To: design team
Subject: kick-off, hollow-shaft direct-drive motor for rental rotary tables

Our customer rents direct-drive rotary tables to machine shops. The tables run long shifts, get overloaded by operators who don't own them, and are repaired in small depots. The customer needs a frameless, water-cooled joint motor, a stator and a hollow rotor, to build into its tables. Volume is 600 a year. Works cost should stay under €1,500.

**Performance**
- 148 Nm continuous at 620 rpm; 280 Nm for 1 s.
- The table's drive has a 600 V DC bus and gives 18 A continuous, 48.6 A for 1 s.
- Smooth enough at crawling speed for contour milling.

**What the table provides**
- Housing bore 230 H8, with water ports 25 and 85 mm from the seating face, in line with the cable exit.
- Twelve M5 screws on a 220 mm circle for the stator.
- A hollow shaft with a 140 mm spigot, and 24 M5 screws on a 150 mm circle for the rotor.
- Bearing, encoder and brake.
- Inhibited water at 20 °C, 6 litres a minute, up to 8 bar.

**Limits**
- Body no longer than 125 mm, cables apart.
- No more than 17 kg as delivered, so that one fitter can lift it.

**Use and repair**
- Some tables seat the motor by its cable end, others by the far end. One version must suit both.
- A depot fitter installs it with hand tools. Rotor and stator must not touch on the way.
- The drive has one input for an overheating warning, one for a trip at 120 °C and one for measured temperature. A warning must come before the trip, and a trip must do no damage: insulation to thermal class 155.
- The terminal box is 1.8 m away. Cables get pulled: 100 N must not harm the connections.

Processes and suppliers are open.

# The design

**What 18 A and 600 V leave room for**

At 620 rpm (64.9 rad/s) and 148 Nm the motor delivers 9.6 kW. With 18 A in each of three phases, each must generate 148 × 64.9 / (3 × 18) = 178 V. The bus can give 600/√6 = 245 V. Resistance and inductance have to fit in the difference, so the number of turns is squeezed from both sides.

The housing sets the outside at 230 and the shaft sets the bore at 140. Between them I need a jacket, a core, an air gap, magnets and a ring that takes M5 threads. There is no gearing, so the magnets must make all the torque.

I take 22 poles on 24 teeth, one coil to each tooth. Twenty poles would also work, but 24 and 20 line up 120 times a turn, and 24 and 22 line up 264 times with weaker steps, which suits contouring. The winding factor is 0.949. Each phase is two opposite groups of four teeth, so the side pulls cancel.

With a 170 mm stator bore, 70 mm of core and about 0.9 T in the gap, 48 turns a tooth, or 384 a phase, give 1.5 × 0.949 × 384 × 0.9 × 0.17 × 0.07 × 25.5 A peak = 149 Nm. With 46 turns the same torque would take 18.8 A. I estimate that a phase needs 235 V at full speed. With 50 turns that would be about 245 V, with nothing left. So it is 48.

The length limit would allow about 85 mm of core. The torque doesn't need it, and magnets are the dearest material here. I stop at 70, in a body of 110.

**Getting 1.7 kW into the water**

Each coil is about 9 m of 1.12 mm wire. A phase has about 1.28 ohm cold, and the hot loss is roughly 1.7 kW. Six litres a minute warm by only 4 K in carrying it off. The hard part is the path from copper to water.

A closed water jacket would be simplest for the depot. But an outer sleeve of 2 mm takes 2 mm off the slots' depth of 13.4, which is 15% of the copper's room, and it has to be welded. Instead I cut four open channels, 9 × 5, into the jacket's outside, and the table's bore closes them. Water splits round both halves of a channel and crosses to the next through a notch. Each half carries 3 litres a minute at 1.1 m/s. O-rings of 2.62 cord in grooves 2 deep seal the ends, squeezed by about 20%.

The jacket is S355 steel. Aluminium would be lighter, but it grows faster than the core: 0.0023 mm per kelvin on 210 mm. The core is shrunk in with 0.08 mm, and an aluminium jacket would let go once the whole motor had warmed by 35 K with the water off. Steel threads also last better when a depot reuses them. With steel, the grip is about 2 MPa, which holds 2 × π × 210 × 68 × 0.15 × 0.105 = 1,400 Nm against 280. A key sets the core's angle.

The wound stator is potted under vacuum in alumina-filled epoxy of 1 W/m K. I estimate 104 °C average in the winding at the rating and 114 °C at its hottest. Plain epoxy would bring the hottest place to about 150 °C.

**Core and winding**

The core is 140 sheets of 0.5 mm M400-50A, stamped and bonded. The field alternates at 620/60 × 11 = 114 Hz, slow enough for that grade. Sheets of 0.35 would mean 200 press strokes a motor. At 84,000 sheets a year a progressive die pays.

Separate teeth would be easier to wind, but they put 24 joints in a ring whose bore must be true to a gap of 0.73 mm. I keep the sheet whole and wind with a 2.2 mm needle through slot openings of 5. Finished coils stand about 2.7 mm apart, so the needle still passes. Aramid paper of 0.25 lines the slots, a moulded PPS saddle carries each end turn, and a paper V parts coils of different phases.

Every coil is wound the same way in one length. Links join start to start and finish to finish, in crimped splices: 45 for links and 3 for the leads.

**Rotor**

The ring is steel, 140 × 160 × 71, with 22 flat NdFeB blocks of 70 × 14.5 × 5. Curved magnets would give an even gap, but flat blocks are cheaper to grind, and the cost aim settles it. The gap is then 1.0 mm at a magnet's middle and 0.73 near its edges. The blocks are bonded from insulated slices against eddy currents, and lie in closed seats about 1 deep. At 280 Nm each takes 280 / (22 × 0.084) = 152 N, little for its glue.

The table's bearing carries the rotor and the work. The 24 rotor screws each pass 280 / (24 × 0.075) = 156 N, the 12 stator screws 212 N. An M5 of class 8.8 clamps with about 7 kN, so at a friction of 0.1 the joint passes 700 N a screw and holds both.

**Keeping the rotor off the stator**

The magnets pull on the stator's bore with about 160 kPa on average. At 0.7 mm off centre, in a magnetic gap of about 5.8 mm (air and magnet), the sideways pull is 160,000 × 2 × 0.7 / 5.8 × π × 0.085 × 0.07 = about 720 N. No fitter can hold that by hand. Two aluminium clamps on the cable end therefore bridge jacket and rotor, with eight M5 screws. They leave the shaft bore open, so the motor can be bolted in before they come off.

Both ends carry the same threads, the rotor lies 19.5 mm below either face, and the channels are symmetrical, so the motor seats either way round. For tables that seat the cable end, the fitter moves the clamps to the other face first, one at a time.

**Cables and warnings**

The power cable has U, V, W and earth. The earth core goes to a lug on the jacket. The sensor cable serves three PTC switches at 100 °C, three at 120 °C, each set with one on every phase, and a Pt1000. Both cables are 2 m long and crimped into ferrules, which are soldered into a brass plate screwed to the jacket. An adhesive-lined sleeve stiffens the power cable at the exit.

**Order of assembly**

Bond the stack; fit liners and saddles; wind; push in the separators; splice, add the sensors and test. Heat the jacket to 150 °C and drop the core in from the rear. Fit earth and cables, pot, and shrink the sleeve on to the power cable. Bond the magnets to the ring, guide the rotor in on a centring tool and screw on the clamps. The O-rings are packed with the motor. In service, rotor and stator can be separated on the same tool, but a potted winding can't be repaired; the stator is replaced.

**Check against the brief**

- 148 Nm at 18 A: to be tested; 149 Nm worked.
- 280 Nm within 48.6 A: to be tested; I estimate 41 A, with the teeth saturating.
- 620 rpm on 600 V: to be tested. The margin is only 10 V in 245.
- Smooth running: to be tested.
- Housing, ports, shaft and screw circles: met. The jacket is 229.85 for 230 H8, the outer channels lie 25 and 85 mm from either face, the rotor's bore is 140 H8, and both ends have 12 M5 on 220 and 24 on 150.
- Body length: met, 110 mm against 125 once the clamps are off; they add 18 until then.
- Mass as delivered: met, 15.0 kg with clamps, and at most 0.6 more for the full length of cable, against 17.
- 8 bar: met for strength. The thinnest wall under a channel is 3.2 mm, and 0.8 × 108 / 3.2 = 27 MPa, against a yield of 355. Each seal is to be leak-tested in the table. Only 0.8 mm of steel parts the mounting holes' drillings from the seal grooves, so drill depth and position must be held.
- Either way round, with hand tools: met, with the clamp change described.
- Rotor clear of the stator on the way: met with both clamps on. Their 5.3 mm holes let it slip 0.3 mm at most, in a gap of 0.73. One clamp's grip during the change is still to be worked out.
- Warning before trip: to be tested. I expect 92 °C at the switches at the rating, only 8 K below the warning.
- Class 155 at a trip: not met if a switch acts late. The hottest place may reach 152 °C, and a switch that acts 5 K late, as DIN 44081 allows, takes it past 155. Before release the resin needs a higher class, or the trip switches a hotter place.
- Cable reach: met, 2 m against 1.8.
- 100 N pull: to be tested. The brass plate's necks would bend if they carried it alone; the resin round them has to share it. Its share must be worked out first, or the 1.5 mm plate made thicker.
- €1,500: not costed; pieces and labour have to be priced before release. Flat magnets, 0.5 mm sheet, the one-piece core and the open channels serve it.

design.py (build123d, millimetres) builds the pieces and their assembly, and ends with product, the parts list, where each made piece names the folder of its shop programs.

FILE: design.py
"""Frameless water-cooled torque motor, 230 x 110, with its two installation clamps.

22 poles on 24 teeth, 384 turns a phase in star: 148 Nm at 18 A with the magnets at 85 C, 280 Nm within 48.6 A, 620 rpm on a 600 V bus.
At that rating 6 litres a minute of inhibited water at 20 C keep the winding, in its filled epoxy, under its 120 C trip.
The machine that it is built into brings the housing, bearing, encoder and servo drive.
Rings are built about Z: z = 0 is the front face, the cables leave at the rear, and angle 0 is the power cable.
"""
import math

from build123d import *


EDGE, BREAK = 0.5, 0.2  # lead-ins and broken edges
BOND = 0.05  # glue line

# Mounting threads of both rings, ISO metric M5
THREAD_D, THREAD_PITCH = 5, 0.8
THREAD_L, DRILL_L, DRILL_POINT = 10, 12.5, 140

# Cooling jacket
FRAME_D, JACKET_L = 230, 110
JACKET_FIT = 0.15  # off the diameter: 230 f9 once plated, for the machine's H8 housing bore
LEAD_L, LEAD_ANGLE = 2, 30
CHANNELS, CHANNEL_PITCH, CHANNEL_W, CHANNEL_DEPTH = 4, 20, 9, 5  # the machine's ports meet the first and the last
NOTCH_W = 16
SEAL_FROM_END, SEAL_W = 13.5, 3.3  # grooves for ISO 3601 O-rings
SEAL_DEPTH, SEAL_CORD = 2, 2.62  # the housing squeezes them by 20%; they come packed with the motor and are drawn fitted
STATOR_HOLES, STATOR_PCD, STATOR_FIRST = 12, 220, 15  # the same again in the rear face
MOUTH_D = 209
MOUTH_L, MOUTH_FILLET = 10, 0.4
SEAT_D, SHOULDER_D, RELIEF_W, RELIEF_DEPTH = 210, 204, 2, 1.7  # the core's seat and shoulder; the keyway runs out in the relief
GUIDE_D, GUIDE_RAMP = 210.4, 1  # behind the seat the bore is eased, and leads the core in
KEYWAY_W, KEYWAY_DEPTH = 6, 1.5  # clocks the core, in line with the power cable
SCALLOPS, SCALLOP_FIRST, SCALLOP_D, SCALLOP_AT, SCALLOP_DEPTH = 6, 30, 9, 103.5, 4  # keys for the resin in the rear rim
RIM_SCREW_AT, POCKET_DEPTH, ANCHOR_ANGLES = 108, 5, (7.5, -22.5)  # pockets for the cable anchor, and for the earth screw in place of the first scallop
RIM_SCREW_D, RIM_PITCH, RIM_THREAD_L, RIM_DRILL_L = 3, 0.5, 5.5, 7.5

# Core
BORE_D = 170
SHEETS, SHEET_T = 140, 0.5
SHRINK = 0.08  # on the diameter: the jacket grips the bare edge of every sheet, which earths it and takes its heat and torque
KEY_W, KEY_H, KEY_FILLET = 5.8, 1.2, 0.3
TEETH, TOOTH_W, SLOT_FLOOR, SLOT_FILLET = 24, 9.5, 100, 0.5
TIP_BACK, OPENING = 86.6, 5  # the tips keep the slots' ripple out of the rotor; the opening passes a winding needle of 2.2

# Winding: needle-wound, each tooth in one length, and potted under vacuum
PAPER_T, CUFF, LIP_L, NOSE_R = 0.25, 2, 4.75, 0.8  # slot liners stand past the stack and the tips; separators are folded to a V
SADDLE_H, SADDLE_R, SADDLE_WALL = 3.5, 1.5, 1.2  # the insulator under each end turn
FENCE_W, FENCE_T, FENCE_H, FENCE_GAP, FENCE_DRAFT = 17, 1, 9, 7, 0.5  # its two fences; the start tail passes the outer one
SADDLE_FILLET, FENCE_ROOM = 0.3, 0.1
GATE_W, GATE_STUB = 4, 0.5  # the gate is at the foot of the outer fence, so that its stub points away from the air gap
COPPER_D, WIRE_D, LAYER_PITCH = 1.12, 1.2, 1.08  # bare and over its enamel; close-wound, each layer in the grooves of the last
LAYERS, END_PLAY = (10, 10, 10, 10, 8), 0.15  # turns, which leave the needle 2.7 between two coils; room beside a layer's first and last turn
TAIL_BEND, START_OUT, START_AT, START_ASIDE, FINISH_LIFT = 1.5, 3.2, 1.5, 3.5, 2.8  # both tails stand clear of the turns
SPLICE_L, SPLICE_WALL, SPLICE_BITE = 5, 0.3, 0.1  # crimped cold through the enamel
GROUP = 4  # neighbouring teeth of one phase
PHASES = (0, 1, 2, 3, 15, 14, 13, 12), (7, 6, 5, 4, 16, 17, 18, 19), (23, 22, 21, 20, 8, 9, 10, 11)  # U, V, W from lead to star point

# Potting
RESIN_RIM, RESIN_LIP, RESIN_LAND = 1, 2, 7  # depth below the end faces at the rim and at the bore; width of the flat rim
RESIN_DRAFT = 1  # in the bore, from the ends of the core

# Rotor
ROTOR_BORE, ROTOR_D, ROTOR_L = 140, 160, 71  # 140 H8, for the spigot of the machine's shaft
ROTOR_HOLES, ROTOR_PCD = 24, 150  # the same again in the rear face
POLES, FIRST_POLE, MAGNET_W, MAGNET_L, MAGNET_R, MAGNET_PROUD = 22, 90, 14.5, 70, 1, 4
MAGNET_T, MAGNET_PLAY = 5, 0.1  # each magnet pulls itself into a closed seat, which sets its pitch and its place along the ring
SEAT_FLAT, SEAT_CORNER = 10, 4  # the seat's floor and its round flanks, to which the magnet's lower edges are ground

# Installation clamps
CLAMP_R, CLAMP_W, CLAMP_T, CLAMP_END_OFFSET = 114.5, 127, 18, 5.5
CLAMP_TURNS = {"upper clamp": 180, "lower clamp": 0}
FOOT_R = 83
CLEAR_D, COUNTERBORE_D, COUNTERBORE_L = 5.3, 7.4, 5.5
HEAD_D, HEAD_H, SOCKET_AF, STATOR_SCREW_L, ROTOR_SCREW_L = 7, 5, 4, 20, 40  # small heads stay inside the clamp's rim
CLAMP_LIFT, SCREW_TURNS = 25, 90  # how far clamps and screws are taken off

# Cables, sensors and earth
CABLE_AT, CABLE_OUT = 95, 50  # both cables are sold 2000 long, and drawn cut off
SLEEVE_D, SIGNAL_D, SIGNAL_ANGLE = 17, 5.5, -12
POWER_D = 12  # the 4 x 2.5 cable inside its bend sleeve
ANCHOR_T, ANCHOR_AT, ANCHOR_W, ANCHOR_WEB = 1.5, 100, 9, 2
EAR_D, EAR_NECK, EAR_HOLE, SOLDER_GAP = 7, 6, 3.4, 0.1  # the ears leave 1 of resin round them in their pockets
FERRULE_WALL, FLANGE_W, NECK_L, NECK_TAPER, POWER_GRIP, SIGNAL_GRIP = 0.5, 1.5, 3, 1, 18, 7  # crimped flush into the sheath, on the folded-back shield
CORE_WIRE, LINK_WIRE, SENSOR_WIRE, SLEEVING = 2, 1.4, 0.8, 0.4  # stripped conductors, and what their polyimide sleeves add
SENSOR_L, SENSOR_W, SENSOR_H, PTC_AT, PT_AT = 5, 3, 2, 97.5, 94.5
WARN_TEETH, TRIP_TEETH, PT_TOOTH = (2, 6, 10), (-2, -6, -10), -3  # one switch of each chain on each phase
LUG_D, LUG_T, LUG_HOLE, LUG_REACH, BARREL_D, BARREL_L = 6, 0.8, 3.2, 7, 3.6, 4
BUTTON_D, BUTTON_H, BUTTON_AF, EARTH_SCREW_L, ANCHOR_SCREW_L = 5.7, 1.65, 2, 5, 6  # ISO 7380 M3

JACKET_D = FRAME_D - JACKET_FIT
JACKET_R = JACKET_D / 2
MIDDLE = JACKET_L / 2
LEAD_DROP = LEAD_L * math.tan(math.radians(LEAD_ANGLE))
CHANNEL_Z = [MIDDLE + (k - (CHANNELS - 1) / 2) * CHANNEL_PITCH for k in range(CHANNELS)]
NOTCHES = [(0 if k % 2 else 180, z + CHANNEL_PITCH / 2) for k, z in enumerate(CHANNEL_Z[:-1])]
NOTCH_LIP = math.sqrt(JACKET_R ** 2 - (NOTCH_W / 2) ** 2)  # where a notch's walls meet the outside
SEAL_Z = (SEAL_FROM_END, JACKET_L - SEAL_FROM_END)
POCKET_Z = JACKET_L - POCKET_DEPTH
RIM_SCREW_ANGLES = (SCALLOP_FIRST, *ANCHOR_ANGLES)
CORE_D = SEAT_D + SHRINK
STACK_L = SHEETS * SHEET_T
STACK_Z, STACK_TOP = MIDDLE - STACK_L / 2, MIDDLE + STACK_L / 2
TOOTH_PITCH = 360 / TEETH
LINER_L = STACK_L + 2 * CUFF
TURN_W, TURN_L, TURN_R = TOOTH_W + 2 * PAPER_T + WIRE_D, STACK_L + 2 * SADDLE_H + WIRE_D, SADDLE_R + WIRE_D / 2  # of the first layer's centre line
BUILD = (len(LAYERS) - 1) * LAYER_PITCH + WIRE_D / 2
COIL_W, COIL_L = TURN_W + 2 * BUILD, TURN_L + 2 * BUILD
COIL_TOP = MIDDLE + COIL_L / 2
FIRST_ROW = PAPER_T + WIRE_D / 2  # from the slot floor
START_R, START_Z = SLOT_FLOOR - FIRST_ROW + START_OUT, MIDDLE + TURN_L / 2
FINISH_R, FINISH_Z = SLOT_FLOOR - FIRST_ROW - (LAYERS[-1] - 0.5) * WIRE_D - 2 * END_PLAY, COIL_TOP - WIRE_D / 2 + FINISH_LIFT
RESIN_Z = JACKET_L - RESIN_RIM
ROTOR_Z = MIDDLE - ROTOR_L / 2
MAGNET_AT = ROTOR_D / 2 + MAGNET_PROUD - MAGNET_T
SEAT_AT = MAGNET_AT - BOND + SEAT_CORNER  # the centres of the flanks
POLE_ANGLES = [FIRST_POLE + k * 360 / POLES for k in range(POLES)]
SHEATH_Z = POCKET_Z + NECK_L
SCREW_Z = JACKET_L + CLAMP_T - COUNTERBORE_L
AXIS_HEIGHT = JACKET_R - SEAL_DEPTH + SEAL_CORD
ON_BASE, UNDER = (Align.CENTER, Align.CENTER, Align.MIN), (Align.CENTER, Align.CENTER, Align.MAX)


def polar(radius, angle):
    return radius * math.cos(math.radians(angle)), radius * math.sin(math.radians(angle))


def tooth_angle(tooth):
    return (tooth + 0.5) * TOOTH_PITCH


def beside_slot(along, across, side=1):
    """A point of the tooth on one side of the slot at angle 0: along that tooth from the axis, and across it toward the slot."""
    point = Vector(along, -across).rotate(Axis.Z, TOOTH_PITCH / 2)
    return point.X, side * point.Y


def on_tooth(tooth):
    """A frame in the middle of a tooth's root: Z points to the axis, Y to the rear."""
    return Rot(Z=tooth_angle(tooth)) * Location(Plane((SLOT_FLOOR, 0, MIDDLE), x_dir=(0, -1, 0), z_dir=(-1, 0, 0)))


def in_slot(slot):
    return Rot(Z=slot * TOOTH_PITCH) * Pos(Z=MIDDLE)


def on_coil(tooth, radius):
    """A frame on the rear end turns of a coil."""
    return Rot(Z=tooth_angle(tooth)) * Pos(radius, 0, COIL_TOP)


def on_tail(tooth, end):
    """A frame in the middle of the splice on a coil's start or finish: Z runs along the tail, X toward the wire that is joined to it."""
    plane = Plane((START_R, START_ASIDE, START_Z), (0, 0, 1), (0, 1, 0)) if end == "start" else Plane((FINISH_R, 0, FINISH_Z), (1, 0, 0), (0, 1, 0))
    return Rot(Z=tooth_angle(tooth)) * Location(plane)


def splice_gap(d):
    """Between the middles of a tail and of the wire beside it."""
    return (COPPER_D + d) / 2 - SPLICE_BITE


SCALLOP_PLACES = [polar(SCALLOP_AT, SCALLOP_FIRST + k * 360 / SCALLOPS) for k in range(1, SCALLOPS)]
RIM_SCREW_PLACES = [polar(RIM_SCREW_AT, angle) for angle in RIM_SCREW_ANGLES]
CLAMP_STATOR_HOLES = [polar(STATOR_PCD / 2, 90 + side * STATOR_FIRST) for side in (-1, 1)]
CLAMP_ROTOR_HOLES = [polar(ROTOR_PCD / 2, 90 + side * 2 * 360 / ROTOR_HOLES) for side in (-1, 1)]
POWER_PLACE = Pos(CABLE_AT, 0, POCKET_Z)
SIGNAL_PLACE = Rot(Z=SIGNAL_ANGLE) * POWER_PLACE
LUG_PLACE, *ANCHOR_PLACES = [Rot(Z=angle) * Pos(RIM_SCREW_AT, 0, POCKET_Z) for angle in RIM_SCREW_ANGLES]
INSULATOR_PLACES = [on_tooth(tooth) * Rot(Z=turn) * Pos(Y=STACK_L / 2) * Rot(X=-90) for tooth in range(TEETH) for turn in (0, 180)]
PHASE_SLOTS = range(0, TEETH, GROUP)
LEAD_TAILS = [(phase[0], "finish") for phase in PHASES]
LINK_TAILS = [(tooth, end) for tooth in range(TEETH) for end in ("start", "finish") if (tooth, end) not in LEAD_TAILS]
SENSOR_SEATS = [(tooth, PTC_AT) for tooth in WARN_TEETH + TRIP_TEETH] + [(PT_TOOTH, PT_AT)]


# Wires inside the resin

LOW_LANE, HIGH_LANES, HIGH_Z = 94.5, (95, 92, 89), 105  # radii: level with the finish tails, and above them
CHAIN_LANE, RETURN_LANE, SENSOR_Z = SLOT_FLOOR + 2, SLOT_FLOOR + 3.5, COIL_TOP + SENSOR_H / 2
PAIRS_APART, PAIR_Z = 1.4, 102.6  # the sensor cable's three pairs, and the height at which the chains' returns turn off
CORES_APART, CORE_TURN = 3, 10.6  # the power cable's cores from its middle; how far before their splices U and W turn off
RUN_OUT, PAST_TAIL, RAMP_L = 4.5, 9, 20  # from the middle of a splice to the first bend, the same beside the tail, and to the end of a ramp
LANDING, LEAD_GAP, STRAIGHT = 3, 0.4, 10  # degrees
WIRE_BEND = 3.2  # diameters


def route(d, *corners):
    """A wire through corners (radius, angle, z), laid round the ring in short straights: its diameter and its centre line."""
    stops = [Vector(corners[0])]
    for corner in map(Vector, corners[1:]):
        start, count = stops[-1], max(round(abs(corner.Y - stops[-1].Y) / STRAIGHT), 1)
        stops += [start + (corner - start) * (k + 1) / count for k in range(count)]
    points = [(*polar(radius, angle), z) for radius, angle, z in stops]
    return d, FilletPolyline(*points, radius=WIRE_BEND * d)


def by_tooth(tooth, radius, aside, z):
    return radius, tooth_angle(tooth) + math.degrees(math.asin(aside / radius)), z


def in_splice(tooth, end, *offsets, d=LINK_WIRE):
    """Corners on the line on which a wire laps a tail in its splice."""
    radius, aside, z = (START_R, START_ASIDE, START_Z + splice_gap(d)) if end == "start" else (FINISH_R + splice_gap(d), 0, FINISH_Z)
    return [by_tooth(tooth, math.hypot(radius, aside + offset), aside + offset, z) for offset in offsets]


def link(one, other, end, lane=None):
    """A sleeved wire that laps the same tail of two coils: straight across, or along a high lane."""
    first, last = sorted((one, other))
    ramps = [by_tooth(first, lane, RAMP_L, HIGH_Z), by_tooth(last, lane, -RAMP_L, HIGH_Z)] if lane else []
    return route(LINK_WIRE, *in_splice(first, end, -SPLICE_L / 2, PAST_TAIL if end == "finish" else RUN_OUT), *ramps, *in_splice(last, end, -RUN_OUT, SPLICE_L / 2))


def power_wires():
    """The power cable's four cores, the links that put each phase's teeth in series, and the star point.
    All coils are wound one way, so links join start to start and finish to finish in turn, and the teeth alternate."""
    u, v, w = PHASES
    barrel_z, barrel_at = POCKET_Z + LUG_T - BARREL_D / 2, RIM_SCREW_AT - LUG_REACH
    barrel_mouth = SCALLOP_FIRST - math.degrees(BARREL_L / 2 / barrel_at)
    wires = {}
    for name, tooth, way in (("U", u[0], 1), ("W", w[0] - TEETH, -1)):
        turn, end = in_splice(tooth, "finish", -way * CORE_TURN, way * SPLICE_L / 2, d=CORE_WIRE)
        wires[name] = route(CORE_WIRE, (*turn[:2], SHEATH_Z), turn, end)
    v_angle, earth_at = math.degrees(CORES_APART / CABLE_AT), CABLE_AT + CORES_APART
    wires["V"] = route(CORE_WIRE, (LOW_LANE, v_angle, SHEATH_Z), (LOW_LANE, v_angle, FINISH_Z), by_tooth(v[0], LOW_LANE, -RAMP_L, FINISH_Z),
                       *in_splice(v[0], "finish", -RUN_OUT, SPLICE_L / 2, d=CORE_WIRE))
    wires["earth"] = route(CORE_WIRE, (earth_at, 0, SHEATH_Z), (earth_at, 0, FINISH_Z), (earth_at, STRAIGHT, FINISH_Z),
                           (barrel_at, barrel_mouth - LANDING, barrel_z), (barrel_at, barrel_mouth, barrel_z))
    for phase, lane in zip(PHASES, HIGH_LANES):
        for k, (a, b) in enumerate(zip(phase, phase[1:])):
            wires[f"link {a} to {b}"] = link(a, b, "finish" if k % 2 else "start", lane if k == GROUP - 1 else None)
    wires["star"] = route(LINK_WIRE, *in_splice(w[-1], "finish", -SPLICE_L / 2, PAST_TAIL), *in_splice(u[-1], "finish", -RUN_OUT, PAST_TAIL),
                          by_tooth(u[-1], LOW_LANE, RAMP_L, FINISH_Z), by_tooth(v[-1], LOW_LANE, -RAMP_L, FINISH_Z), *in_splice(v[-1], "finish", -RUN_OUT, SPLICE_L / 2))
    return wires


def sensor_wires():
    """Two chains of three PTC switches, one to each side of the cable, and the Pt1000."""
    face = PTC_AT + SENSOR_W / 2
    wires = {}
    for name, teeth, way in (("warning", WARN_TEETH, 1), ("trip", TRIP_TEETH, -1)):
        start, gap = SIGNAL_ANGLE + way * LEAD_GAP, way * 2 * LEAD_GAP
        angles = [tooth_angle(tooth) for tooth in teeth]
        wires[f"{name} feed"] = route(SENSOR_WIRE, (CABLE_AT, start, SHEATH_Z), (CABLE_AT, start, SENSOR_Z), (CHAIN_LANE, start + gap, SENSOR_Z),
                                      (CHAIN_LANE, angles[0] - gap, SENSOR_Z), (face, angles[0] - gap, SENSOR_Z))
        for k, (a, b) in enumerate(zip(angles, angles[1:])):
            wires[f"{name} hop {k}"] = route(SENSOR_WIRE, (face, a + gap, SENSOR_Z), (CHAIN_LANE, a + gap, SENSOR_Z), (CHAIN_LANE, b - gap, SENSOR_Z), (face, b - gap, SENSOR_Z))
        wires[f"{name} return"] = route(SENSOR_WIRE, (CABLE_AT + PAIRS_APART, start, SHEATH_Z), (CABLE_AT + PAIRS_APART, start, PAIR_Z), (RETURN_LANE, start + gap, PAIR_Z),
                                        (RETURN_LANE, start + way * 2 * STRAIGHT, SENSOR_Z + 2 * SENSOR_WIRE), (RETURN_LANE, angles[-1] - way * STRAIGHT, SENSOR_Z + 2 * SENSOR_WIRE),
                                        (RETURN_LANE, angles[-1] + gap, SENSOR_Z), (face, angles[-1] + gap, SENSOR_Z))
    for way in (1, -1):
        radius, start, z = PT_AT - way * SENSOR_WIRE, SIGNAL_ANGLE + way * LEAD_GAP, PAIR_Z - (1 + way) * SENSOR_WIRE
        wires[f"Pt1000 lead {way}"] = route(SENSOR_WIRE, (CABLE_AT - PAIRS_APART, start, SHEATH_Z), (CABLE_AT - PAIRS_APART, start, z), (radius, SIGNAL_ANGLE - STRAIGHT, z),
                                            by_tooth(PT_TOOTH, radius, RUN_OUT, SENSOR_Z), by_tooth(PT_TOOTH, radius, SENSOR_L / 2, SENSOR_Z))
    return wires


def wire_room(d, line):
    """The room that a wire takes in the resin; it runs a little past both ends."""
    path = Wire([Edge.make_line(line @ 0 - (line % 0) * d / 2, line @ 0), *line.edges(), Edge.make_line(line @ 1, line @ 1 + (line % 1) * d / 2)])
    with BuildPart() as room:
        with BuildSketch(Plane(line @ 0 - (line % 0) * d / 2, z_dir=line % 0)):
            Circle((d + SLEEVING) / 2)
        sweep(path=path)
    return room.part


# Stator

def tapped_hole(d, pitch, thread_l, drill_l):
    """A blind thread with its chamfer and tap drill, from z = 0 downward."""
    core = (d - pitch) / 2
    point = core / math.tan(math.radians(DRILL_POINT / 2))
    with BuildPart() as hole:
        with BuildSketch(Plane.XZ):
            Polygon((0, 0), (0, -drill_l - point), (core, -drill_l), (core, -thread_l), (d / 2, -thread_l), (d / 2, -BREAK), (d / 2 + BREAK, 0), align=None)
        revolve(axis=Axis.Z)
    return hole.part


def end_faces(length):
    return Plane.XY.rotated((180, 0, 0)), Plane.XY.offset(length)


def rim_pockets():
    """The scallops, the screws' pockets and the keyway in the rear rim, each with its depth."""
    with BuildSketch() as scallops:
        with Locations(*SCALLOP_PLACES):
            Circle(SCALLOP_D / 2)
    with BuildSketch() as pockets:
        with Locations(*RIM_SCREW_PLACES):
            Circle(SCALLOP_D / 2)
    with BuildSketch() as keyway:
        with Locations((SEAT_D / 2, 0)):
            Rectangle(2 * KEYWAY_DEPTH, KEYWAY_W)
    return (scallops.sketch, SCALLOP_DEPTH), (pockets.sketch, POCKET_DEPTH), (keyway.sketch, JACKET_L - STACK_Z - RELIEF_W / 2)


def mouth_corner(sketch):
    return sketch.vertices().sort_by_distance((MOUTH_D / 2, MOUTH_L, 0))[0]


def make_cooling_jacket():
    mounting_hole = tapped_hole(THREAD_D, THREAD_PITCH, THREAD_L, DRILL_L)
    rim_hole = tapped_hole(RIM_SCREW_D, RIM_PITCH, RIM_THREAD_L, RIM_DRILL_L)
    pockets = rim_pockets()
    with BuildPart() as jacket:
        with BuildSketch(Plane.XZ) as wall:
            Polygon((MOUTH_D / 2, 0), (JACKET_R - LEAD_DROP, 0), (JACKET_R, LEAD_L), (JACKET_R, JACKET_L - LEAD_L),
                    (JACKET_R - LEAD_DROP, JACKET_L), (GUIDE_D / 2 + EDGE, JACKET_L), (GUIDE_D / 2, JACKET_L - EDGE), (GUIDE_D / 2, STACK_TOP + GUIDE_RAMP),
                    (SEAT_D / 2, STACK_TOP), (SEAT_D / 2, STACK_Z), (SHOULDER_D / 2, STACK_Z), (SHOULDER_D / 2, MOUTH_L), (MOUTH_D / 2, MOUTH_L), align=None)
            fillet(mouth_corner(wall), MOUTH_FILLET)
            chamfer(wall.vertices().group_by(Axis.Y)[0].sort_by(Axis.X)[0], BREAK)
            with Locations((SEAT_D / 2, STACK_Z + RELIEF_W / 2)):
                Rectangle(2 * RELIEF_DEPTH, RELIEF_W, mode=Mode.SUBTRACT)
            with Locations(*[(JACKET_R, z) for z in CHANNEL_Z]):
                Rectangle(2 * CHANNEL_DEPTH, CHANNEL_W, mode=Mode.SUBTRACT)
            with Locations(*[(JACKET_R, z) for z in SEAL_Z]):
                Rectangle(2 * SEAL_DEPTH, SEAL_W, mode=Mode.SUBTRACT)
            chamfer(wall.vertices().group_by(Axis.X)[-1].sort_by(Axis.Y)[1:-1], BREAK)
        revolve(axis=Axis.Z)
        # The water runs round both halves of a channel, and through a notch into the next
        with Locations(*[(*polar(JACKET_R, angle), z) for angle, z in NOTCHES]):
            Box(2 * CHANNEL_DEPTH, NOTCH_W, CHANNEL_PITCH, mode=Mode.SUBTRACT)
        chamfer([lip for lip in jacket.edges().filter_by(Axis.Z) if math.isclose(abs(lip.center().X), NOTCH_LIP)], BREAK)
        with Locations(*end_faces(JACKET_L)), PolarLocations(STATOR_PCD / 2, STATOR_HOLES, STATOR_FIRST):
            add(mounting_hole, mode=Mode.SUBTRACT)
        for outline, depth in pockets:
            extrude(Pos(Z=JACKET_L) * outline, amount=-depth, mode=Mode.SUBTRACT)
        with Locations((0, 0, JACKET_L)), Locations(*SCALLOP_PLACES, *RIM_SCREW_PLACES):
            Cone(SCALLOP_D / 2, SCALLOP_D / 2 + BREAK, BREAK, align=UNDER, mode=Mode.SUBTRACT)
        with Locations(LUG_PLACE, *ANCHOR_PLACES):
            add(rim_hole, mode=Mode.SUBTRACT)
    return jacket.part


SLOT_CORNERS = [beside_slot(TIP_BACK, TOOTH_W / 2), beside_slot(SLOT_FLOOR, TOOTH_W / 2), (SLOT_FLOOR / math.cos(math.radians(TOOTH_PITCH / 2)), 0),
                beside_slot(SLOT_FLOOR, TOOTH_W / 2, -1), beside_slot(TIP_BACK, TOOTH_W / 2, -1)]
TIP_EDGE = (TIP_BACK - OPENING / 2 * math.sin(math.radians(TOOTH_PITCH / 2))) / math.cos(math.radians(TOOTH_PITCH / 2))


def lamination_outline():
    """A yoke with a key on its back, and parallel teeth with tips."""
    with BuildSketch() as slot:
        Polygon((BORE_D / 2 - 1, OPENING / 2), (TIP_EDGE, OPENING / 2), *SLOT_CORNERS, (TIP_EDGE, -OPENING / 2), (BORE_D / 2 - 1, -OPENING / 2), align=None)
        fillet([slot.vertices().sort_by_distance(corner)[0] for corner in SLOT_CORNERS], SLOT_FILLET)
    with BuildSketch() as outline:
        Circle(CORE_D / 2)
        with Locations((SEAT_D / 2, 0)):
            RectangleRounded(2 * KEY_H, KEY_W, KEY_FILLET)
        Circle(BORE_D / 2, mode=Mode.SUBTRACT)
        with PolarLocations(0, TEETH):
            add(slot.sketch, mode=Mode.SUBTRACT)
    return outline.sketch


def make_lamination():
    outline = lamination_outline()
    with BuildPart() as lamination:
        extrude(outline, amount=SHEET_T)
    return lamination.part


def liner_line():
    """The face of a slot liner that lies on the iron, from lip to lip."""
    lips = [beside_slot(TIP_BACK, TOOTH_W / 2 + LIP_L, side) for side in (1, -1)]
    return FilletPolyline(lips[0], *SLOT_CORNERS, lips[1], radius=SLOT_FILLET)


def separator_line():
    """The face of a phase separator that lies on the two coils, from edge to edge."""
    edges = [beside_slot(SLOT_FLOOR - PAPER_T, COIL_W / 2, side) for side in (-1, 1)]
    return FilletPolyline(edges[0], (COIL_W / 2 / math.sin(math.radians(TOOTH_PITCH / 2)), 0), edges[1], radius=NOSE_R)


def folded_paper(line, length):
    with BuildPart() as paper:
        with BuildSketch():
            with BuildLine():
                add(line)
                offset(amount=PAPER_T, side=Side.RIGHT)
            make_face()
        extrude(amount=length / 2, both=True)
    return paper.part


def make_slot_liner():
    return folded_paper(liner_line(), LINER_L)


def make_phase_separator():
    """Springs open against the coils of two phases, over their whole length."""
    return folded_paper(separator_line(), COIL_L)


def fences():
    """On the tooth's tip and on the yoke; y = 0 is the slot floor."""
    with BuildSketch() as plan:
        with Locations((0, FENCE_T / 2), (0, TIP_BACK - SLOT_FLOOR - FENCE_T / 2)):
            Rectangle(FENCE_W, FENCE_T)
    return plan.sketch


def make_tooth_insulator():
    """A saddle on the end of a tooth, between the cuffs of two liners; z = 0 lies on the stack."""
    plan, span = fences(), SLOT_FLOOR - TIP_BACK
    with BuildPart() as insulator:
        with BuildSketch(Plane.XZ.offset(-FENCE_T / 2)) as saddle:
            Rectangle(TOOTH_W, SADDLE_H, align=(Align.CENTER, Align.MIN))
            fillet(saddle.vertices().group_by(Axis.Y)[-1], SADDLE_R)
        extrude(amount=span + FENCE_T)
        extrude(plan, amount=FENCE_H, taper=FENCE_DRAFT)
        with BuildSketch(Plane.XY.offset(SADDLE_H)):
            Rectangle(FENCE_GAP, 2 * FENCE_T)
        extrude(amount=FENCE_H, taper=-FENCE_DRAFT, mode=Mode.SUBTRACT)
        with BuildSketch():
            with Locations((0, -span / 2)):
                RectangleRounded(TOOTH_W - 2 * SADDLE_WALL, span - FENCE_T, EDGE)
        extrude(amount=SADDLE_H - SADDLE_WALL, taper=FENCE_DRAFT, mode=Mode.SUBTRACT)
        fillet(insulator.faces().filter_by(Plane.XY).group_by(Axis.Z)[1].edges(), SADDLE_FILLET)
    return insulator.part


def coil_tails():
    """The start leaves the first layer over the yoke, the finish leaves the last above the rear end turns."""
    rear, out = START_Z - MIDDLE, SLOT_FLOOR - START_R
    side, top, row = (WIRE_D - COIL_W) / 2, FINISH_Z - MIDDLE, SLOT_FLOOR - FINISH_R
    return (FilletPolyline((START_AT, rear, FIRST_ROW), (START_AT, rear, out), (-START_ASIDE - SPLICE_L / 2, rear, out), radius=TAIL_BEND),
            FilletPolyline((side, STACK_L / 2, row), (side, top, row), (SPLICE_L / 2, top, row), radius=TURN_R))


def make_coil():
    """One length of enamelled wire: the room that its layers fill, and its two tails."""
    tails = coil_tails()
    with BuildPart() as coil:
        for layer, turns in enumerate(LAYERS):
            build = layer * LAYER_PITCH + WIRE_D / 2
            with BuildSketch(Plane.XY.offset(PAPER_T)):
                RectangleRounded(TURN_W + 2 * build, TURN_L + 2 * build, TURN_R + build)
                RectangleRounded(TURN_W - WIRE_D, TURN_L - WIRE_D, SADDLE_R, mode=Mode.SUBTRACT)
            extrude(amount=(turns + 0.5) * WIRE_D + 2 * END_PLAY)
        floor, step, top = coil.faces().filter_by(Plane.XY).sort_by(Axis.Z)
        fillet([*floor.edges(), *step.outer_wire().edges(), *top.edges()], SLOT_FILLET)
        for tail in tails:
            with BuildSketch(Plane(tail @ 0, z_dir=tail % 0)):
                Circle(COPPER_D / 2)
            sweep(path=tail)
    return coil.part


def make_cable_anchor():
    """Carries both cables' ferrules on the jacket: it takes pull and bending off the cores and the resin, and earths the shields."""
    cables = [(polar(CABLE_AT, angle), d / 2 + FERRULE_WALL) for angle, d in ((0, POWER_D), (SIGNAL_ANGLE, SIGNAL_D))]
    band = CenterArc((0, 0), ANCHOR_AT, min(ANCHOR_ANGLES), max(ANCHOR_ANGLES) - min(ANCHOR_ANGLES))
    with BuildPart() as anchor:
        with BuildSketch() as plate:
            SlotArc(band, ANCHOR_W)
            with Locations(*[Rot(Z=angle) * Pos(RIM_SCREW_AT) for angle in ANCHOR_ANGLES]):
                Circle(EAR_D / 2)
                Rectangle(RIM_SCREW_AT - ANCHOR_AT, EAR_NECK, align=(Align.MAX, Align.CENTER))
                Circle(EAR_HOLE / 2, mode=Mode.SUBTRACT)
            for centre, neck in cables:
                with Locations(centre):
                    Circle(neck + ANCHOR_WEB)
                    Circle(neck + SOLDER_GAP, mode=Mode.SUBTRACT)
        extrude(amount=ANCHOR_T)
    return anchor.part


def resin_ring():
    """All that the potting mould encloses. The resin is flush with the teeth, and its bore opens beyond them."""
    lip = BORE_D / 2 + (STACK_Z - RESIN_LIP) * math.tan(math.radians(RESIN_DRAFT))
    land, pockets = SEAT_D / 2 - RESIN_LAND, rim_pockets()
    with BuildPart() as ring:
        with BuildSketch(Plane.XZ) as section:
            Polygon((lip, RESIN_LIP), (land, RESIN_RIM), (MOUTH_D / 2, RESIN_RIM), (MOUTH_D / 2, MOUTH_L), (SHOULDER_D / 2, MOUTH_L),
                    (SHOULDER_D / 2, STACK_TOP), (SEAT_D / 2, STACK_TOP), (GUIDE_D / 2, STACK_TOP + GUIDE_RAMP), (GUIDE_D / 2, RESIN_Z),
                    (land, RESIN_Z), (lip, JACKET_L - RESIN_LIP), (BORE_D / 2, STACK_TOP), (BORE_D / 2, STACK_Z), align=None)
            fillet(mouth_corner(section), MOUTH_FILLET)
        revolve(axis=Axis.Z)
        for outline, depth in pockets:
            extrude(Pos(Z=RESIN_Z) * outline, amount=RESIN_RIM - min(depth, STACK_Z))
        with Locations((CABLE_AT, 0, RESIN_Z)):  # a level seat for the bend sleeve
            Cylinder(SLEEVE_D / 2, RESIN_LIP, align=UNDER)
    return ring.part


def tooth_room():
    """What a wound tooth takes up, with its tails, splices and gate stubs. The resin also soaks in between all these, which are drawn as one pocket"""
    plan, lead_r, link_r = offset(fences(), FENCE_ROOM, kind=Kind.INTERSECTION), CORE_WIRE / 2 + SPLICE_WALL, LINK_WIRE / 2 + SPLICE_WALL
    with BuildPart() as room:
        Box(COIL_W, COIL_L, SLOT_FLOOR - TIP_BACK, align=ON_BASE)
        for turn in (0, 180):
            end = Rot(Z=turn) * Pos(Y=STACK_L / 2) * Rot(X=-90)
            extrude(end * plan, amount=FENCE_H)
            with Locations(end):
                Box(GATE_W, FENCE_T + GATE_STUB, SADDLE_WALL, align=(Align.CENTER, Align.MIN, Align.MIN))
        with Locations((-START_ASIDE - SPLICE_L / 2, START_Z - MIDDLE - link_r, 0)):
            Box(START_ASIDE + SPLICE_L / 2 + FENCE_GAP / 2, splice_gap(LINK_WIRE) + 2 * link_r, START_R + link_r - SLOT_FLOOR, align=(Align.MIN, Align.MIN, Align.MAX))
        with Locations((SPLICE_L / 2, FINISH_Z - MIDDLE + lead_r, SLOT_FLOOR - FINISH_R + lead_r)):
            Box(SPLICE_L / 2 + COIL_W / 2, FINISH_LIFT + 2 * lead_r, splice_gap(CORE_WIRE) + 2 * lead_r, align=Align.MAX)
    return room.part


def solder_seam(d):
    """Solder fills the gap between a ferrule and the anchor, so no resin runs into it."""
    with BuildPart() as seam:
        with BuildSketch():
            Circle(d / 2 + FERRULE_WALL + SOLDER_GAP)
            Circle(d / 2 + FERRULE_WALL, mode=Mode.SUBTRACT)
        extrude(amount=ANCHOR_T)
    return seam.part


def make_potting():
    """The resin fills the ring round core, winding, sensors, wires and the cables' anchor."""
    ring, core, room, liner, separator, sensor = resin_ring(), lamination_outline(), tooth_room(), make_slot_liner(), make_phase_separator(), make_sensor()
    papers = [in_slot(slot) * liner for slot in range(TEETH)] + [in_slot(slot) * separator for slot in PHASE_SLOTS]
    embedded = [on_coil(*seat) * sensor for seat in SENSOR_SEATS] + [LUG_PLACE * make_earth_lug(), Pos(Z=POCKET_Z) * make_cable_anchor()]
    embedded += [POWER_PLACE * make_ferrule(POWER_D, POWER_GRIP), SIGNAL_PLACE * make_ferrule(SIGNAL_D, SIGNAL_GRIP)]
    embedded += [POWER_PLACE * solder_seam(POWER_D), SIGNAL_PLACE * solder_seam(SIGNAL_D)]
    embedded += [POWER_PLACE * make_cable(POWER_D, POWER_GRIP), SIGNAL_PLACE * make_cable(SIGNAL_D, SIGNAL_GRIP)]
    wires = [wire_room(*wire) for wire in (power_wires() | sensor_wires()).values()]
    with BuildPart() as potting:
        add(ring)
        extrude(Pos(Z=STACK_Z) * core, amount=STACK_L, mode=Mode.SUBTRACT)
        with Locations(*[on_tooth(tooth) for tooth in range(TEETH)]):
            add(room, mode=Mode.SUBTRACT)
        add(papers, mode=Mode.SUBTRACT)
        for places, under in (([LUG_PLACE], LUG_T), (ANCHOR_PLACES, ANCHOR_T)):
            with Locations(*places):
                Cylinder(LUG_D / 2, under + BUTTON_H, align=ON_BASE, mode=Mode.SUBTRACT)
        add(embedded, mode=Mode.SUBTRACT)
        add(wires, mode=Mode.SUBTRACT)
    return potting.part


# Rotor and clamps

def make_rotor_ring():
    mounting_hole = tapped_hole(THREAD_D, THREAD_PITCH, THREAD_L, DRILL_L)
    with BuildPart() as ring:
        with BuildSketch():
            Circle(ROTOR_D / 2)
            Circle(ROTOR_BORE / 2, mode=Mode.SUBTRACT)
        extrude(amount=ROTOR_L)
        for d, size in ((ROTOR_BORE, EDGE), (ROTOR_D, BREAK)):
            chamfer([rim for rim in ring.edges().filter_by(GeomType.CIRCLE) if math.isclose(rim.radius, d / 2)], size)
        with BuildSketch(Plane.XY.offset(ROTOR_L / 2)):
            with PolarLocations(SEAT_AT, POLES, FIRST_POLE):
                SlotCenterToCenter(SEAT_FLAT, 2 * SEAT_CORNER, rotation=90)
        extrude(amount=MAGNET_L / 2 + MAGNET_PLAY, both=True, mode=Mode.SUBTRACT)
        with Locations(*end_faces(ROTOR_L)), PolarLocations(ROTOR_PCD / 2, ROTOR_HOLES):
            add(mounting_hole, mode=Mode.SUBTRACT)
    return ring.part


def clamp_outline():
    """A piece of a ring on +Y, with parallel sides and its tips cut back at 45 degrees."""
    with BuildSketch() as outline:
        Circle(CLAMP_R)
        Circle(ROTOR_BORE / 2, mode=Mode.SUBTRACT)
        Rectangle(CLAMP_W, FRAME_D, mode=Mode.INTERSECT)
        with Locations((0, -CLAMP_END_OFFSET * math.sqrt(2))):
            Rectangle(FRAME_D, FRAME_D, rotation=45, align=Align.MIN, mode=Mode.INTERSECT)
    return outline.sketch


def make_installation_clamp():
    """Holds the rotor centred until both rings are in the machine. z = 0 lies on the stator; the foot reaches down to the rotor."""
    outline = clamp_outline()
    with BuildPart() as clamp:
        extrude(outline, amount=CLAMP_T)
        with BuildSketch():
            add(outline)
            Circle(FOOT_R, mode=Mode.INTERSECT)
        extrude(amount=-ROTOR_Z)
        with Locations(Plane.XY.offset(CLAMP_T)), Locations(*CLAMP_STATOR_HOLES, *CLAMP_ROTOR_HOLES):
            CounterBoreHole(CLEAR_D / 2, COUNTERBORE_D / 2, COUNTERBORE_L)
    return clamp.part


# Bought pieces

def make_magnet():
    """A flat block, as it lies on the rotor's +X side."""
    with BuildPart() as magnet:
        with BuildSketch(Plane.YZ.offset(MAGNET_AT)):
            RectangleRounded(MAGNET_W, MAGNET_L, MAGNET_R)
        extrude(amount=MAGNET_T)
        fillet(magnet.faces().sort_by(Axis.X)[-1].edges(), EDGE)
        with BuildSketch():
            with Locations((SEAT_AT, 0)):
                SlotCenterToCenter(SEAT_FLAT, 2 * (SEAT_CORNER - BOND), rotation=90)
        extrude(amount=MAGNET_L, both=True, mode=Mode.INTERSECT)
    return magnet.part


def make_clamp_screw(length):
    with BuildPart() as screw:
        Cylinder(THREAD_D / 2, length, align=UNDER)
        Cylinder(HEAD_D / 2, HEAD_H, align=ON_BASE)
        rims = screw.edges().filter_by(GeomType.CIRCLE).sort_by(Axis.Z)
        chamfer([rims[0], rims[-1]], EDGE)
        with BuildSketch(Plane.XY.offset(HEAD_H)):
            RegularPolygon(SOCKET_AF / 2, 6, major_radius=False)
        extrude(amount=-HEAD_H / 2, mode=Mode.SUBTRACT)
    return screw.part


def make_rim_screw(length):
    with BuildPart() as screw:
        Cylinder(RIM_SCREW_D / 2, length, align=UNDER)
        Cylinder(BUTTON_D / 2, BUTTON_H, align=ON_BASE)
        fillet(screw.edges().filter_by(GeomType.CIRCLE).sort_by(Axis.Z)[-1], 0.85 * BUTTON_H)
        with BuildSketch(Plane.XY.offset(BUTTON_H)):
            RegularPolygon(BUTTON_AF / 2, 6, major_radius=False)
        extrude(amount=-BUTTON_AF / 2, mode=Mode.SUBTRACT)
    return screw.part


def make_earth_lug():
    """A flag terminal: the crimped barrel lies across the tongue, under its end."""
    with BuildPart() as lug:
        with BuildSketch():
            Circle(LUG_D / 2)
            Rectangle(LUG_REACH, BARREL_L, align=(Align.MAX, Align.CENTER))
            Circle(LUG_HOLE / 2, mode=Mode.SUBTRACT)
        extrude(amount=LUG_T)
        with Locations((-LUG_REACH, 0, LUG_T - BARREL_D / 2)):
            Cylinder(BARREL_D / 2, BARREL_L, rotation=(90, 0, 0))
    return lug.part


def make_o_ring():
    """Stretched on to the floor of its groove; the machine's housing squeezes it to the groove's depth."""
    with BuildPart() as ring:
        Torus(JACKET_R - SEAL_DEPTH + SEAL_CORD / 2, SEAL_CORD / 2)
    return ring.part


def make_splice(d):
    """As crimped, round a coil's tail and the wire beside it."""
    with BuildPart() as splice:
        with BuildSketch():
            with Locations((splice_gap(d) / 2, 0)):
                SlotCenterToCenter(splice_gap(d), d + 2 * SPLICE_WALL)
            Circle(COPPER_D / 2, mode=Mode.SUBTRACT)
            with Locations((splice_gap(d), 0)):
                Circle(d / 2, mode=Mode.SUBTRACT)
        extrude(amount=SPLICE_L / 2, both=True)
    return splice.part


def make_ferrule(d, grip):
    """As crimped. Its flange lies under the anchor, on z = 0; the cores spread in its neck, which the resin fills."""
    r, neck, flange = d / 2, d / 2 + FERRULE_WALL, d / 2 + FERRULE_WALL + FLANGE_W
    with BuildPart() as ferrule:
        with BuildSketch(Plane.XZ):
            Polygon((r, -FERRULE_WALL), (flange, -FERRULE_WALL), (flange, 0), (neck, 0), (neck, NECK_L - NECK_TAPER), (r, NECK_L), (r, NECK_L + grip),
                    (r - FERRULE_WALL, NECK_L + grip), (r - FERRULE_WALL, NECK_L), (r, NECK_L - NECK_TAPER), align=None)
        revolve(axis=Axis.Z)
    return ferrule.part


def make_cable(d, grip):
    """The sheath, squeezed where its ferrule grips it."""
    with BuildPart() as cable:
        with Locations((0, 0, NECK_L)):
            Cylinder(d / 2 - FERRULE_WALL, grip, align=ON_BASE)
        with Locations((0, 0, NECK_L + grip)):
            Cylinder(d / 2, JACKET_L + CABLE_OUT - SHEATH_Z - grip, align=ON_BASE)
    return cable.part


def make_bend_sleeve():
    """Shrunk over the power cable and its ferrule, down to the resin."""
    with BuildPart() as sleeve:
        with BuildSketch():
            Circle(SLEEVE_D / 2)
            Circle(POWER_D / 2, mode=Mode.SUBTRACT)
        extrude(amount=RESIN_RIM + CABLE_OUT)
    return sleeve.part


def make_sensor():
    with BuildPart() as sensor:
        Box(SENSOR_W, SENSOR_L, SENSOR_H, align=ON_BASE)
    return sensor.part

if __name__ == "__main__":
    MOTOR = Location((0, 0, AXIS_HEIGHT), (-90, 0, 0))
    lamination, insulator, coil, sensor = make_lamination(), make_tooth_insulator(), make_coil(), make_sensor()
    liner, separator, link_splice, lead_splice = make_slot_liner(), make_phase_separator(), make_splice(LINK_WIRE), make_splice(CORE_WIRE)
    anchor_screw = make_rim_screw(ANCHOR_SCREW_L)
    magnet, o_ring, clamp = make_magnet(), make_o_ring(), make_installation_clamp()
    stator_screw, rotor_screw = make_clamp_screw(STATOR_SCREW_L), make_clamp_screw(ROTOR_SCREW_L)
    clamp_places = [MOTOR * Rot(Z=turn) for turn in CLAMP_TURNS.values()]
    stator_screw_places = [place * Pos(x, y, SCREW_Z) for place in clamp_places for x, y in CLAMP_STATOR_HOLES]
    rotor_screw_places = [place * Pos(x, y, SCREW_Z) for place in clamp_places for x, y in CLAMP_ROTOR_HOLES]

    assembly = Compound(children=[
        MOTOR * make_cooling_jacket(),  # Cooling jacket-1
        *[MOTOR * Pos(Z=STACK_Z + k * SHEET_T) * lamination for k in range(SHEETS)],  # Lamination
        *[MOTOR * in_slot(slot) * liner for slot in range(TEETH)],  # Slot liner
        *[MOTOR * place * insulator for place in INSULATOR_PLACES],  # Tooth insulator
        *[MOTOR * on_tooth(tooth) * coil for tooth in range(TEETH)],  # Coil
        *[MOTOR * in_slot(slot) * separator for slot in PHASE_SLOTS],  # Phase separator
        *[MOTOR * on_tail(*tail) * link_splice for tail in LINK_TAILS],  # Link splice
        *[MOTOR * on_tail(*tail) * lead_splice for tail in LEAD_TAILS],  # Lead splice
        *[MOTOR * on_coil(tooth, PTC_AT) * sensor for tooth in WARN_TEETH],  # Warning PTC
        *[MOTOR * on_coil(tooth, PTC_AT) * sensor for tooth in TRIP_TEETH],  # Trip PTC
        MOTOR * on_coil(PT_TOOTH, PT_AT) * sensor,  # Pt1000 sensor-1
        MOTOR * LUG_PLACE * make_earth_lug(),  # Earth lug-1
        MOTOR * LUG_PLACE * Pos(Z=LUG_T) * make_rim_screw(EARTH_SCREW_L),  # Earth screw-1
        MOTOR * Pos(Z=POCKET_Z) * make_cable_anchor(),  # Cable anchor-1
        *[MOTOR * place * Pos(Z=ANCHOR_T) * anchor_screw for place in ANCHOR_PLACES],  # Anchor screw
        MOTOR * POWER_PLACE * make_ferrule(POWER_D, POWER_GRIP),  # Power ferrule-1
        MOTOR * SIGNAL_PLACE * make_ferrule(SIGNAL_D, SIGNAL_GRIP),  # Sensor ferrule-1
        MOTOR * POWER_PLACE * make_cable(POWER_D, POWER_GRIP),  # Power cable-1
        MOTOR * SIGNAL_PLACE * make_cable(SIGNAL_D, SIGNAL_GRIP),  # Sensor cable-1
        MOTOR * Pos(CABLE_AT, 0, RESIN_Z) * make_bend_sleeve(),  # Bend sleeve-1
        MOTOR * make_potting(),  # Potting-1
        *[MOTOR * Pos(Z=z) * o_ring for z in SEAL_Z],  # O-ring
        MOTOR * Pos(Z=ROTOR_Z) * make_rotor_ring(),  # Rotor ring-1
        *[MOTOR * Rot(Z=angle) * Pos(Z=MIDDLE) * magnet for angle in POLE_ANGLES[0::2]],  # North magnet
        *[MOTOR * Rot(Z=angle) * Pos(Z=MIDDLE) * magnet for angle in POLE_ANGLES[1::2]],  # South magnet
        *[place * Pos(Z=JACKET_L) * clamp for place in clamp_places],  # Installation clamp
        *[place * stator_screw for place in stator_screw_places],  # Stator screw
        *[place * rotor_screw for place in rotor_screw_places],  # Rotor screw
    ])

    def at(point):
        return [round(v, 2) for v in (MOTOR * Pos(point)).position]

    def outward(angle, way=1):
        x, y = polar(way, angle)
        return [x, 0, -y]

    def copies(name, count):
        return [f"{name}-{k + 1}" for k in range(count)]

    def off_tail(tooth, end):
        return outward(tooth_angle(tooth) + 90, 1 if end == "start" else -1)

    def screw_thread(length):
        return [{"male": True, "d": THREAD_D, "pitch": THREAD_PITCH, "from": [0, 0, 0], "to": [0, 0, -length]}]

    def cable(name, d, line):
        steps = math.ceil(line.length / (2 * d))
        finish = "green plastic" if name == "earth" else "white plastic" if d == SENSOR_WIRE else "brown plastic"
        return {"d": d, "finish": finish, "through": [["stator", at(line @ (k / steps))] for k in range(steps + 1)]}

    REAR, FRONT = [0, 1, 0], [0, -1, 0]
    sheets, liners, insulators = copies("Lamination", SHEETS), copies("Slot liner", TEETH), copies("Tooth insulator", 2 * TEETH)
    coils, separators, clamps = copies("Coil", TEETH), copies("Phase separator", len(PHASE_SLOTS)), copies("Installation clamp", 2)
    splices = dict(zip(copies("Link splice", len(LINK_TAILS)) + copies("Lead splice", len(LEAD_TAILS)), LINK_TAILS + LEAD_TAILS))
    ferrules, cables = ["Power ferrule-1", "Sensor ferrule-1"], ["Power cable-1", "Sensor cable-1"]
    magnets = [name for pair in zip(copies("North magnet", POLES // 2), copies("South magnet", POLES // 2)) for name in pair]
    sensors = copies("Warning PTC", 3) + copies("Trip PTC", 3) + ["Pt1000 sensor-1"]
    screws = dict(zip(copies("Stator screw", 4) + copies("Rotor screw", 4), stator_screw_places + rotor_screw_places))
    screws_out = {f"undo {name.lower()}": 360 * SCREW_TURNS for name in screws}
    clamps_off = {f"lift {name}": CLAMP_LIFT for name in CLAMP_TURNS}

    product = {
        "name": "Frameless water-cooled torque motor 230 x 110",
        "yearly": 600,
        "part_of": "direct-drive rotary table",
        "stands": False,
        "mounted": ["Cooling jacket-1"],
        "pieces": {
            "Cooling jacket": {"folder": "cooling_jacket", "material": "structural steel S355", "finish": "chrome"},
            # Dark from the strip's varnish and, in the bore, from a film of resin; the outer edge is bare
            "Lamination": {"folder": "lamination", "material": "electrical steel M400-50A", "finish": "blackened steel"},
            "Slot liner": {"folder": "slot_liner", "material": "aramid paper", "finish": "white plastic"},
            "Phase separator": {"folder": "phase_separator", "material": "aramid paper", "finish": "white plastic"},
            "Tooth insulator": {"folder": "tooth_insulator", "material": "PPS-GF40", "finish": "white plastic"},
            "Coil": {"folder": "coil", "material": "copper winding", "finish": "copper"},  # magnet wire with class 200 enamel, grade 2
            "Cable anchor": {"folder": "cable_anchor", "material": "brass C260", "finish": "brass"},
            # Black alumina-filled class F epoxy of 1 W/m K, poured under vacuum and cured at 80 C
            "Potting": {"folder": "potting", "material": "cast epoxy", "finish": "black plastic"},
            "Rotor ring": {"folder": "rotor_ring", "material": "structural steel S355", "finish": "nickel"},
            "Installation clamp": {"folder": "installation_clamp", "material": "aluminium 6061-T6", "finish": "aluminium"},
            # Each block is bonded from five insulated slices, against eddy currents; it is drawn as one
            "North magnet": {"bought": "laminated NdFeB block magnet N48SH 70 x 14.5 x 5, north out", "material": "NdFeB", "finish": "nickel", "grams": 37},
            "South magnet": {"bought": "laminated NdFeB block magnet N48SH 70 x 14.5 x 5, south out", "material": "NdFeB", "finish": "nickel", "grams": 37},
            "Link splice": {"bought": "enamel-piercing crimp splice for magnet wire, 2.5 mm2 in all", "material": "brass", "finish": "tin", "grams": 0.15},
            "Lead splice": {"bought": "enamel-piercing crimp splice for magnet wire, 3.5 mm2 in all", "material": "brass", "finish": "tin", "grams": 0.2},
            "Warning PTC": {"bought": "sleeved PTC thermistor 100 C, DIN 44081", "finish": "red plastic", "grams": 0.1},
            "Trip PTC": {"bought": "sleeved PTC thermistor 120 C, DIN 44081", "finish": "grey plastic", "grams": 0.1},
            "Pt1000 sensor": {"bought": "sleeved Pt1000 temperature sensor", "finish": "white plastic", "grams": 0.1},
            "Earth lug": {"bought": "flag ring terminal M3 for 2.5 mm2", "material": "copper", "finish": "tin", "grams": 0.6},
            "Earth screw": {"bought": "ISO7380 M3x5"},
            "Anchor screw": {"bought": "ISO7380 M3x6"},
            "Power ferrule": {"bought": "flanged crimp ferrule for shielded cable of 12", "material": "brass", "finish": "tin", "grams": 4},
            "Sensor ferrule": {"bought": "flanged crimp ferrule for shielded cable of 5.5", "material": "brass", "finish": "#2a282c paint", "grams": 1},
            "Power cable": {"bought": "shielded servo cable 4 x 2.5 mm2, 12 across, 1000 V", "finish": "#ff7a0a plastic", "grams": 13},
            "Bend sleeve": {"bought": "heavy-wall heat-shrink sleeve with adhesive, 17 x 12 as shrunk", "finish": "#ff7a0a plastic", "grams": 7},
            "Sensor cable": {"bought": "shielded sensor cable 6 x 0.25 mm2", "finish": "#2a282c plastic", "grams": 3},
            "O-ring": {"bought": "O-ring ISO 3601 221.92 x 2.62, FKM 70 Shore A", "material": "rubber FKM", "finish": "black rubber", "grams": 7},
            "Stator screw": {"bought": "small-head socket cap screw M5x20", "material": "steel", "finish": "blackened steel", "threads": screw_thread(STATOR_SCREW_L)},
            "Rotor screw": {"bought": "small-head socket cap screw M5x40", "material": "steel", "finish": "blackened steel", "threads": screw_thread(ROTOR_SCREW_L)},
        },
        "bodies": {
            "stator": ["Cooling jacket-1"],
            "rotor": ["Rotor ring-1", *magnets],
            **{body: [name] for body, name in zip(CLAMP_TURNS, clamps)},
            **{name.lower(): [name] for name in screws},
        },
        "joins": [
            *[[a, b, "glue"] for a, b in zip(sheets, sheets[1:])],  # the strip's bonding varnish is drawn with no thickness
            *[[name, "Cooling jacket-1", "press"] for name in sheets[round(RELIEF_W / SHEET_T):]],  # shrunk in, from the relief on
            *[[name, sheets[k % 2 - 1], "glue"] for k, name in enumerate(insulators)],
            *[[name, insulators[2 * slot], "glue"] for slot, name in enumerate(liners)],
            *[[name, coils[slot], "glue"] for name, slot in zip(separators, PHASE_SLOTS)],
            *[[name, coils[tooth], "crimp"] for name, (tooth, _) in splices.items()],
            *[[name, coils[tooth], "glue"] for name, (tooth, _) in zip(sensors, SENSOR_SEATS)],
            *[[name, "Cable anchor-1", "solder"] for name in ferrules],  # soft-soldered before the cables go in
            *[[name, held, "crimp"] for name, held in zip(ferrules, cables)],
            ["Bend sleeve-1", "Power cable-1", "glue"],
            *[["Potting-1", name, "overmould"] for name in ("Cooling jacket-1", "Cable anchor-1", *coils)],
            *[[name, "Rotor ring-1", "glue"] for name in magnets],
        ],
        "joints": [
            # The rotor runs on the machine's bearing, and is free once the clamps are off
            {"name": "rotor", "type": "hinge", "on": "stator", "moves": "rotor", "at": at((0, 0, MIDDLE)), "axis": REAR, "hosted": True, "after": screws_out | clamps_off},
            *[{"name": f"undo {name.lower()}", "type": "screw", "on": name.split()[0].lower(), "moves": name.lower(), "at": list(place.position), "axis": REAR,
               "pitch": THREAD_PITCH, "range": [0, 360 * SCREW_TURNS], "comes_out": True} for name, place in screws.items()],
            *[{"name": f"lift {body}", "type": "slide", "on": "stator", "moves": body, "at": at((*polar(CABLE_AT, 90 + turn), JACKET_L)), "axis": REAR,
               "range": [0, CLAMP_LIFT], "comes_out": True, "after": screws_out} for body, turn in CLAMP_TURNS.items()],
        ],
        "drives": [{"joint": "rotor", "by": [coils[0], magnets[0]], "rated": 148, "peak": 280, "speed": 620 * 6, "brake": False}],
        # Motor supply: the machine's servo drive, DC bus to 600 V, 18 A rated and 48.6 A for 1 s, through the power cable's cores U, V and W.
        # Earth: its fourth core, on the lug in the jacket, in which the core is shrunk; the shields lie on the anchor and are earthed at the drive too.
        # The drive has the fuses and the current limit, and the machine's stop button works its safe torque off.
        # Sensor supply: the drive's thermal inputs, 2.5 V and 1 mA, through the sensor cable: the 100 C chain warns, the 120 C chain trips, the Pt1000 measures.
        "cables": [cable(name, *wire) for name, wire in (power_wires() | sensor_wires()).items()],
        "order": [
            {"put": ["Cooling jacket-1"]},
            {"group": "wound core", "steps": [
                {"put": sheets[:1]},
                *[{"put": [name], "from": REAR, "travel": 5} for name in sheets[1:]],
                {"put": liners, "from": REAR, "travel": LINER_L + 5},
                {"put": insulators[0::2], "from": REAR, "travel": 10},
                {"put": insulators[1::2], "from": FRONT, "travel": 10},
                {"put": coils, "in_place": "wound"},
                {"put": separators, "from": REAR, "travel": COIL_L + 5},
                *[{"put": [name], "from": off_tail(*tail), "travel": SPLICE_L + 1} for name, tail in splices.items()],
                {"put": sensors, "from": REAR, "travel": 20}]},
            {"put": ["@wound core"], "from": REAR, "travel": JACKET_L},  # key in keyway, with the jacket at 150 C
            {"put": ["Earth lug-1"], "from": REAR, "travel": 20},
            {"put": ["Earth screw-1"], "from": REAR, "travel": 20},
            {"group": "cable set", "steps": [
                {"put": ["Cable anchor-1"]},
                {"put": ferrules, "from": FRONT, "travel": 25},
                {"put": cables, "from": REAR, "travel": 25}]},
            {"put": ["@cable set"], "from": REAR, "travel": 20},
            {"put": copies("Anchor screw", 2), "from": REAR, "travel": 20},
            {"put": ["Potting-1"], "in_place": "poured"},
            {"put": ["Bend sleeve-1"], "from": REAR, "travel": 60},
            {"group": "magnet rotor", "steps": [
                {"put": ["Rotor ring-1"]},
                *[{"put": [name], "from": outward(angle), "travel": 20} for name, angle in zip(magnets, POLE_ANGLES)]]},
            {"put": ["@magnet rotor"], "from": FRONT, "travel": JACKET_L},  # on a centring tool, which holds it until the clamps are tight
            {"put": clamps, "from": REAR, "travel": 70},
            {"put": list(screws), "from": REAR, "travel": 50},
            {"put": ["O-ring-1"], "from": FRONT, "travel": 20},
            {"put": ["O-ring-2"], "from": REAR, "travel": 70},
        ],
        "show": [
            {"move": screws_out, "seconds": 0.8},
            {"move": clamps_off, "seconds": 0.6},
            {"move": {"rotor": 100}, "seconds": 1.2},
            {"move": {"rotor": -50}, "seconds": 1.2},
            {"move": {"rotor": 360}, "seconds": 2.4, "steady": True},
        ],
        "spec": {
            "grams": 14200 + 800,
            "size": [FRAME_D, None, FRAME_D],
            "volts": 600,
            "mates": [["Cooling jacket-1", f"PCD {STATOR_PCD}"], ["Rotor ring-1", f"PCD {ROTOR_PCD}"]],
            "loads": [{"joint": "rotor", "newton_metres": 280}],
        },
    }
